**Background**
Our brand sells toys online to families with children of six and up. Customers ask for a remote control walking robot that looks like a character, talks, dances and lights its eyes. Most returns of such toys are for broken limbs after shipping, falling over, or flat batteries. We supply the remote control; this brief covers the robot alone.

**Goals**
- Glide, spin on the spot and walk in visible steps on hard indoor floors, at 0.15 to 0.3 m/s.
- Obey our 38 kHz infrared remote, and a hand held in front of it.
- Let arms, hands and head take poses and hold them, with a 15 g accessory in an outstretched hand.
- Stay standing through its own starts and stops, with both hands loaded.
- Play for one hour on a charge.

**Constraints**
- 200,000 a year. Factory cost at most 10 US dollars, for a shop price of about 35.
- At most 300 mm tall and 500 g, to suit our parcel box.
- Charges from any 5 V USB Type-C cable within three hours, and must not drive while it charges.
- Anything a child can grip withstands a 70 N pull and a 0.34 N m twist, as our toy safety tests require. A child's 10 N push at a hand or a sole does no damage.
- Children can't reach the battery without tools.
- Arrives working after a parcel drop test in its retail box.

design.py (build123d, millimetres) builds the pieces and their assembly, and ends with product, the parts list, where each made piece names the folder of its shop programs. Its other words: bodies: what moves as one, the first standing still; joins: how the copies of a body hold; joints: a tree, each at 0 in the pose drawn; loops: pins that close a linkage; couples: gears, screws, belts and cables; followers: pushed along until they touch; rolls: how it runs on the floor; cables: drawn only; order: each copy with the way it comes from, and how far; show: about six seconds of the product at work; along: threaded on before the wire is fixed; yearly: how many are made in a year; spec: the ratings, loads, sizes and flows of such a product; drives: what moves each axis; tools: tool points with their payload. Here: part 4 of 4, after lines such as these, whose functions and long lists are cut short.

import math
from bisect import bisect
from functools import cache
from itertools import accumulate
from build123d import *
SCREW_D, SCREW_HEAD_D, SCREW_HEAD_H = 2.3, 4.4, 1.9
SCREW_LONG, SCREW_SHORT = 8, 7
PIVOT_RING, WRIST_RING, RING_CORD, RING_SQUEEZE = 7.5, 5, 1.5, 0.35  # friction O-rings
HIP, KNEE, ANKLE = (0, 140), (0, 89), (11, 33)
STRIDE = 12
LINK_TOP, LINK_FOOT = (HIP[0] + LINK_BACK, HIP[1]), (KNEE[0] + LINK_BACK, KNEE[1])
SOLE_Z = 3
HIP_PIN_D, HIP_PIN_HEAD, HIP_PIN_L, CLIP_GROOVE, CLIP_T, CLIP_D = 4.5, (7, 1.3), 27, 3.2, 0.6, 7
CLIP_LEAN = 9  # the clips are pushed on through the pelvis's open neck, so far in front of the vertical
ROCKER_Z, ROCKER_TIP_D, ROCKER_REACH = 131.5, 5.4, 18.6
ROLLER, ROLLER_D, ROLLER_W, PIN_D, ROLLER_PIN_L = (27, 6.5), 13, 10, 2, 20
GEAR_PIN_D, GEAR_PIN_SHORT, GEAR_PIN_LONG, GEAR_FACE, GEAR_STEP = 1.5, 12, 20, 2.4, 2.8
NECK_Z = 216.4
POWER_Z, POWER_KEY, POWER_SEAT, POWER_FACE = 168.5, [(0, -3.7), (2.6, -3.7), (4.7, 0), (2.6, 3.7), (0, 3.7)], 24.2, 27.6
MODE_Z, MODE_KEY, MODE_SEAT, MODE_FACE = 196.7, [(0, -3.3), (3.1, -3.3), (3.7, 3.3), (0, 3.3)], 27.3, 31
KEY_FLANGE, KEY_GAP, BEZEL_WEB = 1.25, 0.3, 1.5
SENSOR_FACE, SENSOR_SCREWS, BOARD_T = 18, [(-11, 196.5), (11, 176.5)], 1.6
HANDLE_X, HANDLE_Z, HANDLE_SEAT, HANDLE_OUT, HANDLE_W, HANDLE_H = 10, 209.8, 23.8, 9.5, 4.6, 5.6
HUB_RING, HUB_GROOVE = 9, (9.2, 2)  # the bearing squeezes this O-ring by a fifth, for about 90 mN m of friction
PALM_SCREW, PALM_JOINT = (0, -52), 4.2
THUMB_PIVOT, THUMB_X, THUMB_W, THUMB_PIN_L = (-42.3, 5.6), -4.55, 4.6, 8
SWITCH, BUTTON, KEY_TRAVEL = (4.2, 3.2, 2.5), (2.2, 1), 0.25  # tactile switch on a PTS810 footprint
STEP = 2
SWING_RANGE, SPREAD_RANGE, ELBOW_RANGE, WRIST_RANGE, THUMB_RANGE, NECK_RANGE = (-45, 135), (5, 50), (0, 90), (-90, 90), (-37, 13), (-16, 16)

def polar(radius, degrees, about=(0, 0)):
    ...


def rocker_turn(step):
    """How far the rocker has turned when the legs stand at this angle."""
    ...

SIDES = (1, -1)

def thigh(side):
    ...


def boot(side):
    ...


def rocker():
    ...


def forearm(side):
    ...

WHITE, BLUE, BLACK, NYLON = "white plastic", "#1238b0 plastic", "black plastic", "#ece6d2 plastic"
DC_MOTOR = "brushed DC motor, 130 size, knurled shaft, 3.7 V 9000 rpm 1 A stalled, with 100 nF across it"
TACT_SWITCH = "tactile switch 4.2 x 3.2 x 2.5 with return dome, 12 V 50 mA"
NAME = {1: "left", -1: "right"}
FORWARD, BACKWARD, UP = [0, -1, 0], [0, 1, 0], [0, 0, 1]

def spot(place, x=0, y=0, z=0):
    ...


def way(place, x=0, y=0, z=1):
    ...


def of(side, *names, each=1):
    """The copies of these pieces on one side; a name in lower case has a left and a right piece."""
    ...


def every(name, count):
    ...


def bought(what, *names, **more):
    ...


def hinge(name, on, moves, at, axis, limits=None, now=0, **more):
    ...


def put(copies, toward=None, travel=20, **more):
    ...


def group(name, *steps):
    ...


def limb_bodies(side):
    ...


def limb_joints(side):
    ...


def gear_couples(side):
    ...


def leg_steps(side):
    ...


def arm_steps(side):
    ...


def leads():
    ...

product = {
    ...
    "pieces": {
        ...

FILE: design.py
        **bought(f"TAPPING {SCREW_D}x{SCREW_SHORT}", "Sensor screw", "Board screw", "Cover screw", "Gearbox screw", "Palm screw", "Arm screw", "Mask screw"),
        **bought(f"ISO2338 {GEAR_PIN_D}x{GEAR_PIN_SHORT}", "Gear pin"),
        **bought(f"ISO2338 {GEAR_PIN_D}x{GEAR_PIN_LONG}", "Crown pin"),
        **bought(f"ISO2338 {PIN_D}x{ROLLER_PIN_L}", "Roller pin"),
        **bought(f"ISO2338 {PIN_D}x{THUMB_PIN_L}", "Thumb pin"),
        **bought(f"DIN6799 {CLIP_GROOVE}", "Hip clip"),
        **bought(f"ORING {PIVOT_RING}x{RING_CORD}", "Spread ring", "Elbow ring"),
        **bought(f"ORING {HUB_RING}x{RING_CORD}", "Hub ring"),
        **bought(f"ORING {WRIST_RING}x{RING_CORD}", "Wrist ring"),
        **bought(f"ORING {PIN_D}x{RING_CORD}", "Thumb ring"),
        **bought(DC_MOTOR, "Motor", finish="zinc steel", material="steel", grams=16),
        **bought(DC_MOTOR, "Motor shaft", finish="steel", material="steel", grams=0.8),
        **bought("lithium polymer cell 3.7 V 600 mAh with protection board and 10k NTC thermistor, 3 leads", "Cell", finish="aluminium", grams=13),
        **bought("speaker 30 x 16 mm 8 ohm 1 W", "Speaker", finish="zinc steel", grams=4),
        **bought(TACT_SWITCH, "Key switch", finish=BLACK, grams=0.06),
        **bought(TACT_SWITCH, "Key button", finish=BLACK, grams=0.006),
        # A chip LED and the light pipe that stands over it are drawn as one
        **bought("red LED 0603 with 2 mm light pipe, 2 V 20 mA", "Eye lamp", finish="#ff2020 plastic", grams=0.03),
        **bought("infrared LED 3 mm 940 nm, 40 degree beam, 1.3 V 100 mA", "Emitter", finish="#301014 clear", grams=0.1),
        **bought("USB Type-C receptacle, 6 pins, 5 V 3 A", "USB socket", finish="nickel", grams=0.6),
        # Each socket is drawn as one block with its plug in
        **bought("JST SH socket and plug, 2 ways, 1 A", "Lead plug", finish=NYLON, grams=0.1),
        **bought("JST SH socket and plug, 5 ways, 1 A", "Charger plug", finish=NYLON, grams=0.19),
        **bought("JST SH socket and plug, 4 ways, 1 A", "Eye plug", finish=NYLON, grams=0.16),  # housing SHR-04V-S, without side lugs, which passes the neck
        **bought("JST SH socket and plug, 7 ways, 1 A", "Sensor plug", finish=NYLON, grams=0.25),
        **bought("JST PH socket and plug, 3 ways, 2 A", "Cell plug", finish=NYLON, grams=0.5)},
    "bodies": {
        "torso": [],
        "head": ["Head front-1", "Head back-1", "Visor-1", "Chin insert-1", "Eye mask-1", "Eye board-1", "Speaker-1", "Neck hub-1", "Hub ring-3",
                 *every("Ear disc", 2), *every("Eye lamp", 6), *every("Head screw", 3), *every("Mask screw", 2)],
        "power key": ["Power key-1"], "power button": ["Key button-1"], "mode key": ["Mode key-1"], "mode button": ["Key button-2"],
        "rocker": ["Rocker-1"], **limb_bodies(1), **limb_bodies(-1)},
    "joins": [
        *[[f"{hand} {face} trim-1", f"Torso {face}-1", "glue"] for hand in ("Left", "Right") for face in ("front", "back")],
        ["Speaker-1", "Head back-1", "glue"], ["Receiver lens-1", "Sensor bezel-1", "glue"], ["Link rod-1", "Pelvis right-1", "press"],
        ["Cell-1", "Torso back-1", "glue"],  # by double-sided foam tape, which peels when the cell is changed
        *[[copy, "Head front-1", "glue"] for copy in ("Visor-1", "Chin insert-1", *every("Ear disc", 2))],
        *[[copy, "Head back-1", "glue"] for copy in every("Ear disc", 2)],
        ["Eye board-1", "Eye mask-1", "glue"], ["USB socket-1", "Charger board-1", "solder"],
        *[[copy, "Eye board-1", "solder"] for copy in every("Eye lamp", 6)],
        *[[copy, "Sensor board-1", "solder"] for copy in every("Key switch", 2) + every("Emitter", 2)],
        *[[copy, "Main board-1", "solder"] for copy in (*every("Lead plug", 3), "Eye plug-1", "Charger plug-1", "Sensor plug-1", "Cell plug-1")],
        *[[pin, *of(side, "Gearbox lid"), "press"] for side in SIDES for pin in of(side, "Crown pin") + of(side, "Gear pin", each=2)],
        *[[*of(side, *pair), "press"] for side in SIDES for pair in (("Motor pinion", "Motor shaft"), ("Final gear", "Axle"), ("Wheel", "Axle"), ("Tyre", "Wheel"), ("Thumb pin", "hand"), ("Hip pin", "thigh inner"))]],
    "joints": [
        hinge("neck", "torso", "head", [0, 0, NECK_Z], UP, NECK_RANGE, holds_by=["Hub ring-3", "Torso front-1"]),
        hinge("rocker", "torso", "rocker", spot(rocker()), [0, 0, -1], (-rocker_turn(STRIDE), rocker_turn(STRIDE)), rocker_turn(STEP), holds_by="load"),
        *[{"name": f"{name} {body}", "type": "slide", "on": "torso", "moves": f"{name} {body}", "at": [0, -SENSOR_FACE - SWITCH[2], z], "axis": BACKWARD, "range": [0, gap + KEY_TRAVEL]}
          for name, z in (("power", POWER_Z), ("mode", MODE_Z)) for body, gap in (("key", KEY_GAP), ("button", 0))],
        *limb_joints(1), *limb_joints(-1)],
    "followers": [{"joint": f"{name} button", "between": [f"Key button-{k}", f"{name.title()} key-1"], "toward": -1} for k, name in ((1, "power"), (2, "mode"))],
    "loops": [
        *[{"between": [f"{NAME[side]} link", f"{NAME[side]} boot"], "at": spot(boot(side), *LINK_FOOT), "axis": [1, 0, 0]} for side in SIDES],
        *[{"between": [f"{NAME[side]} thigh", "rocker"], "type": "slot", "at": spot(rocker(), side * ROCKER_REACH), "axis": [1, 0, 0],
           "along": way(thigh(side), 0, 1, side * (HIP[1] - ROCKER_Z) / ROCKER_REACH)} for side in SIDES]],
    "couples": gear_couples(1) + gear_couples(-1),
    "rolls": {"along": FORWARD, "wheels": [[f"{NAME[side]} {joint}", *of(side, piece)] for side in SIDES for joint, piece in (("wheel", "Tyre"), ("roller", "Heel roller"))]},
    # The motor's 9000 rpm and 0.65 mN m, 2.6 at 1 A, through 48.75 to 1 at 63 %. Bridge, fuse and shunt add 1 ohm: 0.22 m/s, and 0.78 A at a stall. The tyre slips at about 11 mN m.
    # The controller ramps each start and stop by PWM at 0.5 m/s2, which keeps the heels down with both hands loaded and held out.
    "drives": [{"joint": f"{NAME[side]} wheel", "by": of(side, "Motor", "Motor shaft"), "rated": 0.02, "peak": 0.06, "speed": 1000} for side in SIDES],
    "tools": [{"on": of(side, "hand")[0], "at": spot(forearm(side), 0, PALM_SCREW[1] - 4, -side * 6), "payload_kg": 0.015} for side in SIDES],
    # Rails: USB 5 V 0.3 A into the charger board; its BQ21040 gives 4.2 V 0.3 A to the cell by the charger leads and the main board.
    # The third of those leads and of the cell's is the thermistor's: charging stops under 0 C, over 45 C and after ten hours.
    # The fourth charger lead brings the USB's 5 V to a MOSFET that holds both motor bridges asleep while the toy is on charge.
    # The cell gives VBAT, 3.7 V and 2 A at most, by the cell leads; it feeds all that follows, 1.85 A with both motors starting.
    # Left and right motor: one bridge each of the DRV8411 (1.65 to 11 V, 4 A peak), chopped at 0.83 A, and a resettable fuse (holds 0.35 A) that a jammed wheel trips;
    # by the motor leads through pelvis, hip, thigh and knee. No brakes or encoders.
    # Speaker: PAM8302A, by the speaker leads. Eye lamps: a MOSFET, by the eye leads. Both pairs pass through the neck's hub.
    # Infrared emitters, receiver, power key and mode key: the ATtiny1616's pins, by the seven sensor leads; an MCP1700 gives these and the memory 3.3 V, 0.25 A.
    # The power key opens no contact: it has the controller switch off bridges, amplifier, eyes and sensors, and wakes it again.
    # The leads lie loose in the shells, pinched in slots in boots and head, and their plugs pass hip and neck; only their mean way is drawn
    "cables": leads(),
    "order": [
        *leg_steps(1), *leg_steps(-1),
        group("pelvis", put(["Pelvis right-1"]), put(["Link rod-1"], [1, 0, 0], 35), put(["Rocker-1"], [1, 0, 0], 25), put(["Pelvis left-1"], [1, 0, 0], 35), put(every("Pelvis screw", 3), [1, 0, 0], 25)),
        group("legs", put(["@pelvis"]), *[put([f"@{NAME[side]} leg"], [side, 0, 0], 20) for side in SIDES], put(every("Hip clip", 2), [0, *polar(1, 90 + CLIP_LEAN)], 30)),
        *arm_steps(1), *arm_steps(-1),
        group("eyes", put(["Eye board-1"]), put(every("Eye lamp", 6), FORWARD, 5), put(["Eye mask-1"], FORWARD, 25)),
        group("face", put(["Head front-1"]), put(["Visor-1"], BACKWARD, 32), put(["@eyes"], BACKWARD, 32), put(every("Mask screw", 2), BACKWARD, 25), put(["Chin insert-1"], FORWARD, 5)),
        group("neck", put(["Neck hub-1"]), put(["Hub ring-3"], in_place="opened")),
        group("head", put(["Head back-1"]), put(["Speaker-1"], FORWARD, 20), put(["@neck"], FORWARD, 20)),
        group("sensors", put(["Sensor board-1"]), *[put([f"Key switch-{k}", f"Key button-{k}"], FORWARD, 4) for k in (1, 2)], put(every("Emitter", 2), FORWARD, 5)),
        group("bezel", put(["Sensor bezel-1"]), put(["Receiver lens-1"], BACKWARD, 16)),
        group("chest", put(["Torso front-1"]), put(["@bezel"], BACKWARD, 34), put(["Power key-1", "Mode key-1"], BACKWARD, 34),
              put(["@sensors"], BACKWARD, 30), put(every("Sensor screw", 2), BACKWARD, 25), put(["Left front trim-1", "Right front trim-1"], FORWARD, 30)),
        group("charger", put(["Charger board-1"]), put(["USB socket-1"], [1, 0, 0], 5)),
        group("controller", put(["Main board-1"]), put([*every("Lead plug", 3), "Eye plug-1", "Charger plug-1", "Sensor plug-1", "Cell plug-1"], FORWARD, 5)),
        put(["Torso back-1"]), put(["Handle-1", "Left back trim-1", "Right back trim-1"], BACKWARD, 25), put(every("Handle screw", 2), FORWARD, 25),
        put(["Cell-1"], FORWARD, 25), put(["@charger"], FORWARD, 25), put(["@controller"], FORWARD, 10), put(every("Board screw", 2), FORWARD, 10),
        put(["@legs"], FORWARD, 45), put(["@left arm"], FORWARD, 40), put(["@right arm"], FORWARD, 40), put(["@head"], FORWARD, 45),
        put(["@chest"], path=[[0, -30, 0], [12, 0, 0], [0, -60, 0]]), put(every("Torso screw", 3), BACKWARD, 30),
        put(["@face"], FORWARD, 35), put(every("Head screw", 3), BACKWARD, 30), *[put(of(side, "Ear disc"), [side, 0, 0], 6) for side in SIDES]],
    "show": [
        {"move": {"power key": KEY_GAP + KEY_TRAVEL}, "seconds": 0.2},
        {"light": True, "move": {"power key": 0, "left hip": STRIDE - STEP, "roll": 25, "right elbow": -50, "left spread": -14, "right spread": 12}, "seconds": 1},
        {"move": {"left hip": -STRIDE - STEP, "roll": 65, "left shoulder": 35, "right shoulder": -30, "neck": 14}, "seconds": 1},
        {"move": {"left hip": STRIDE - STEP, "roll": 105, "left shoulder": -25, "right shoulder": 35, "neck": -14}, "seconds": 1},
        {"move": {"left hip": -STEP, "roll": 130, "left shoulder": 120, "right shoulder": 70, "left elbow": 40, "left spread": 10, "neck": 0}, "seconds": 1.2},
        {"move": {"left wrist": 90, "right wrist": -90, "left thumb": -20, "right thumb": -20, "left elbow": 65}, "seconds": 0.8},
        {"move": {"roll": 0, "left hip": 0, **{f"{s} {joint}": 0 for s in NAME.values() for joint in ("shoulder", "spread", "elbow", "wrist", "thumb")}}, "seconds": 1.2}],
    "spec": {"grams": 420, "size": [None, None, 265], "volts": 3.7, "watts": 2, "run_hours": 1,
             # The toy standards' pull and twist, and a child's 10 N at a hand or a sole
             "loads": [*[{"on": "Handle-1", "newtons": 70, "way": toward, "at": [0, HANDLE_SEAT + HANDLE_OUT, HANDLE_Z]} for toward in (BACKWARD, UP)],
                       *[{"on": "Left boot outer-1", "newtons": 10, "way": toward, "at": spot(boot(1), 0, SOLE_Z + 3, 26)} for toward in (FORWARD, [1, 0, 0])],
                       {"joint": "left wrist", "newton_metres": 0.34}, {"joint": "left shoulder", "newton_metres": 0.85}]}}
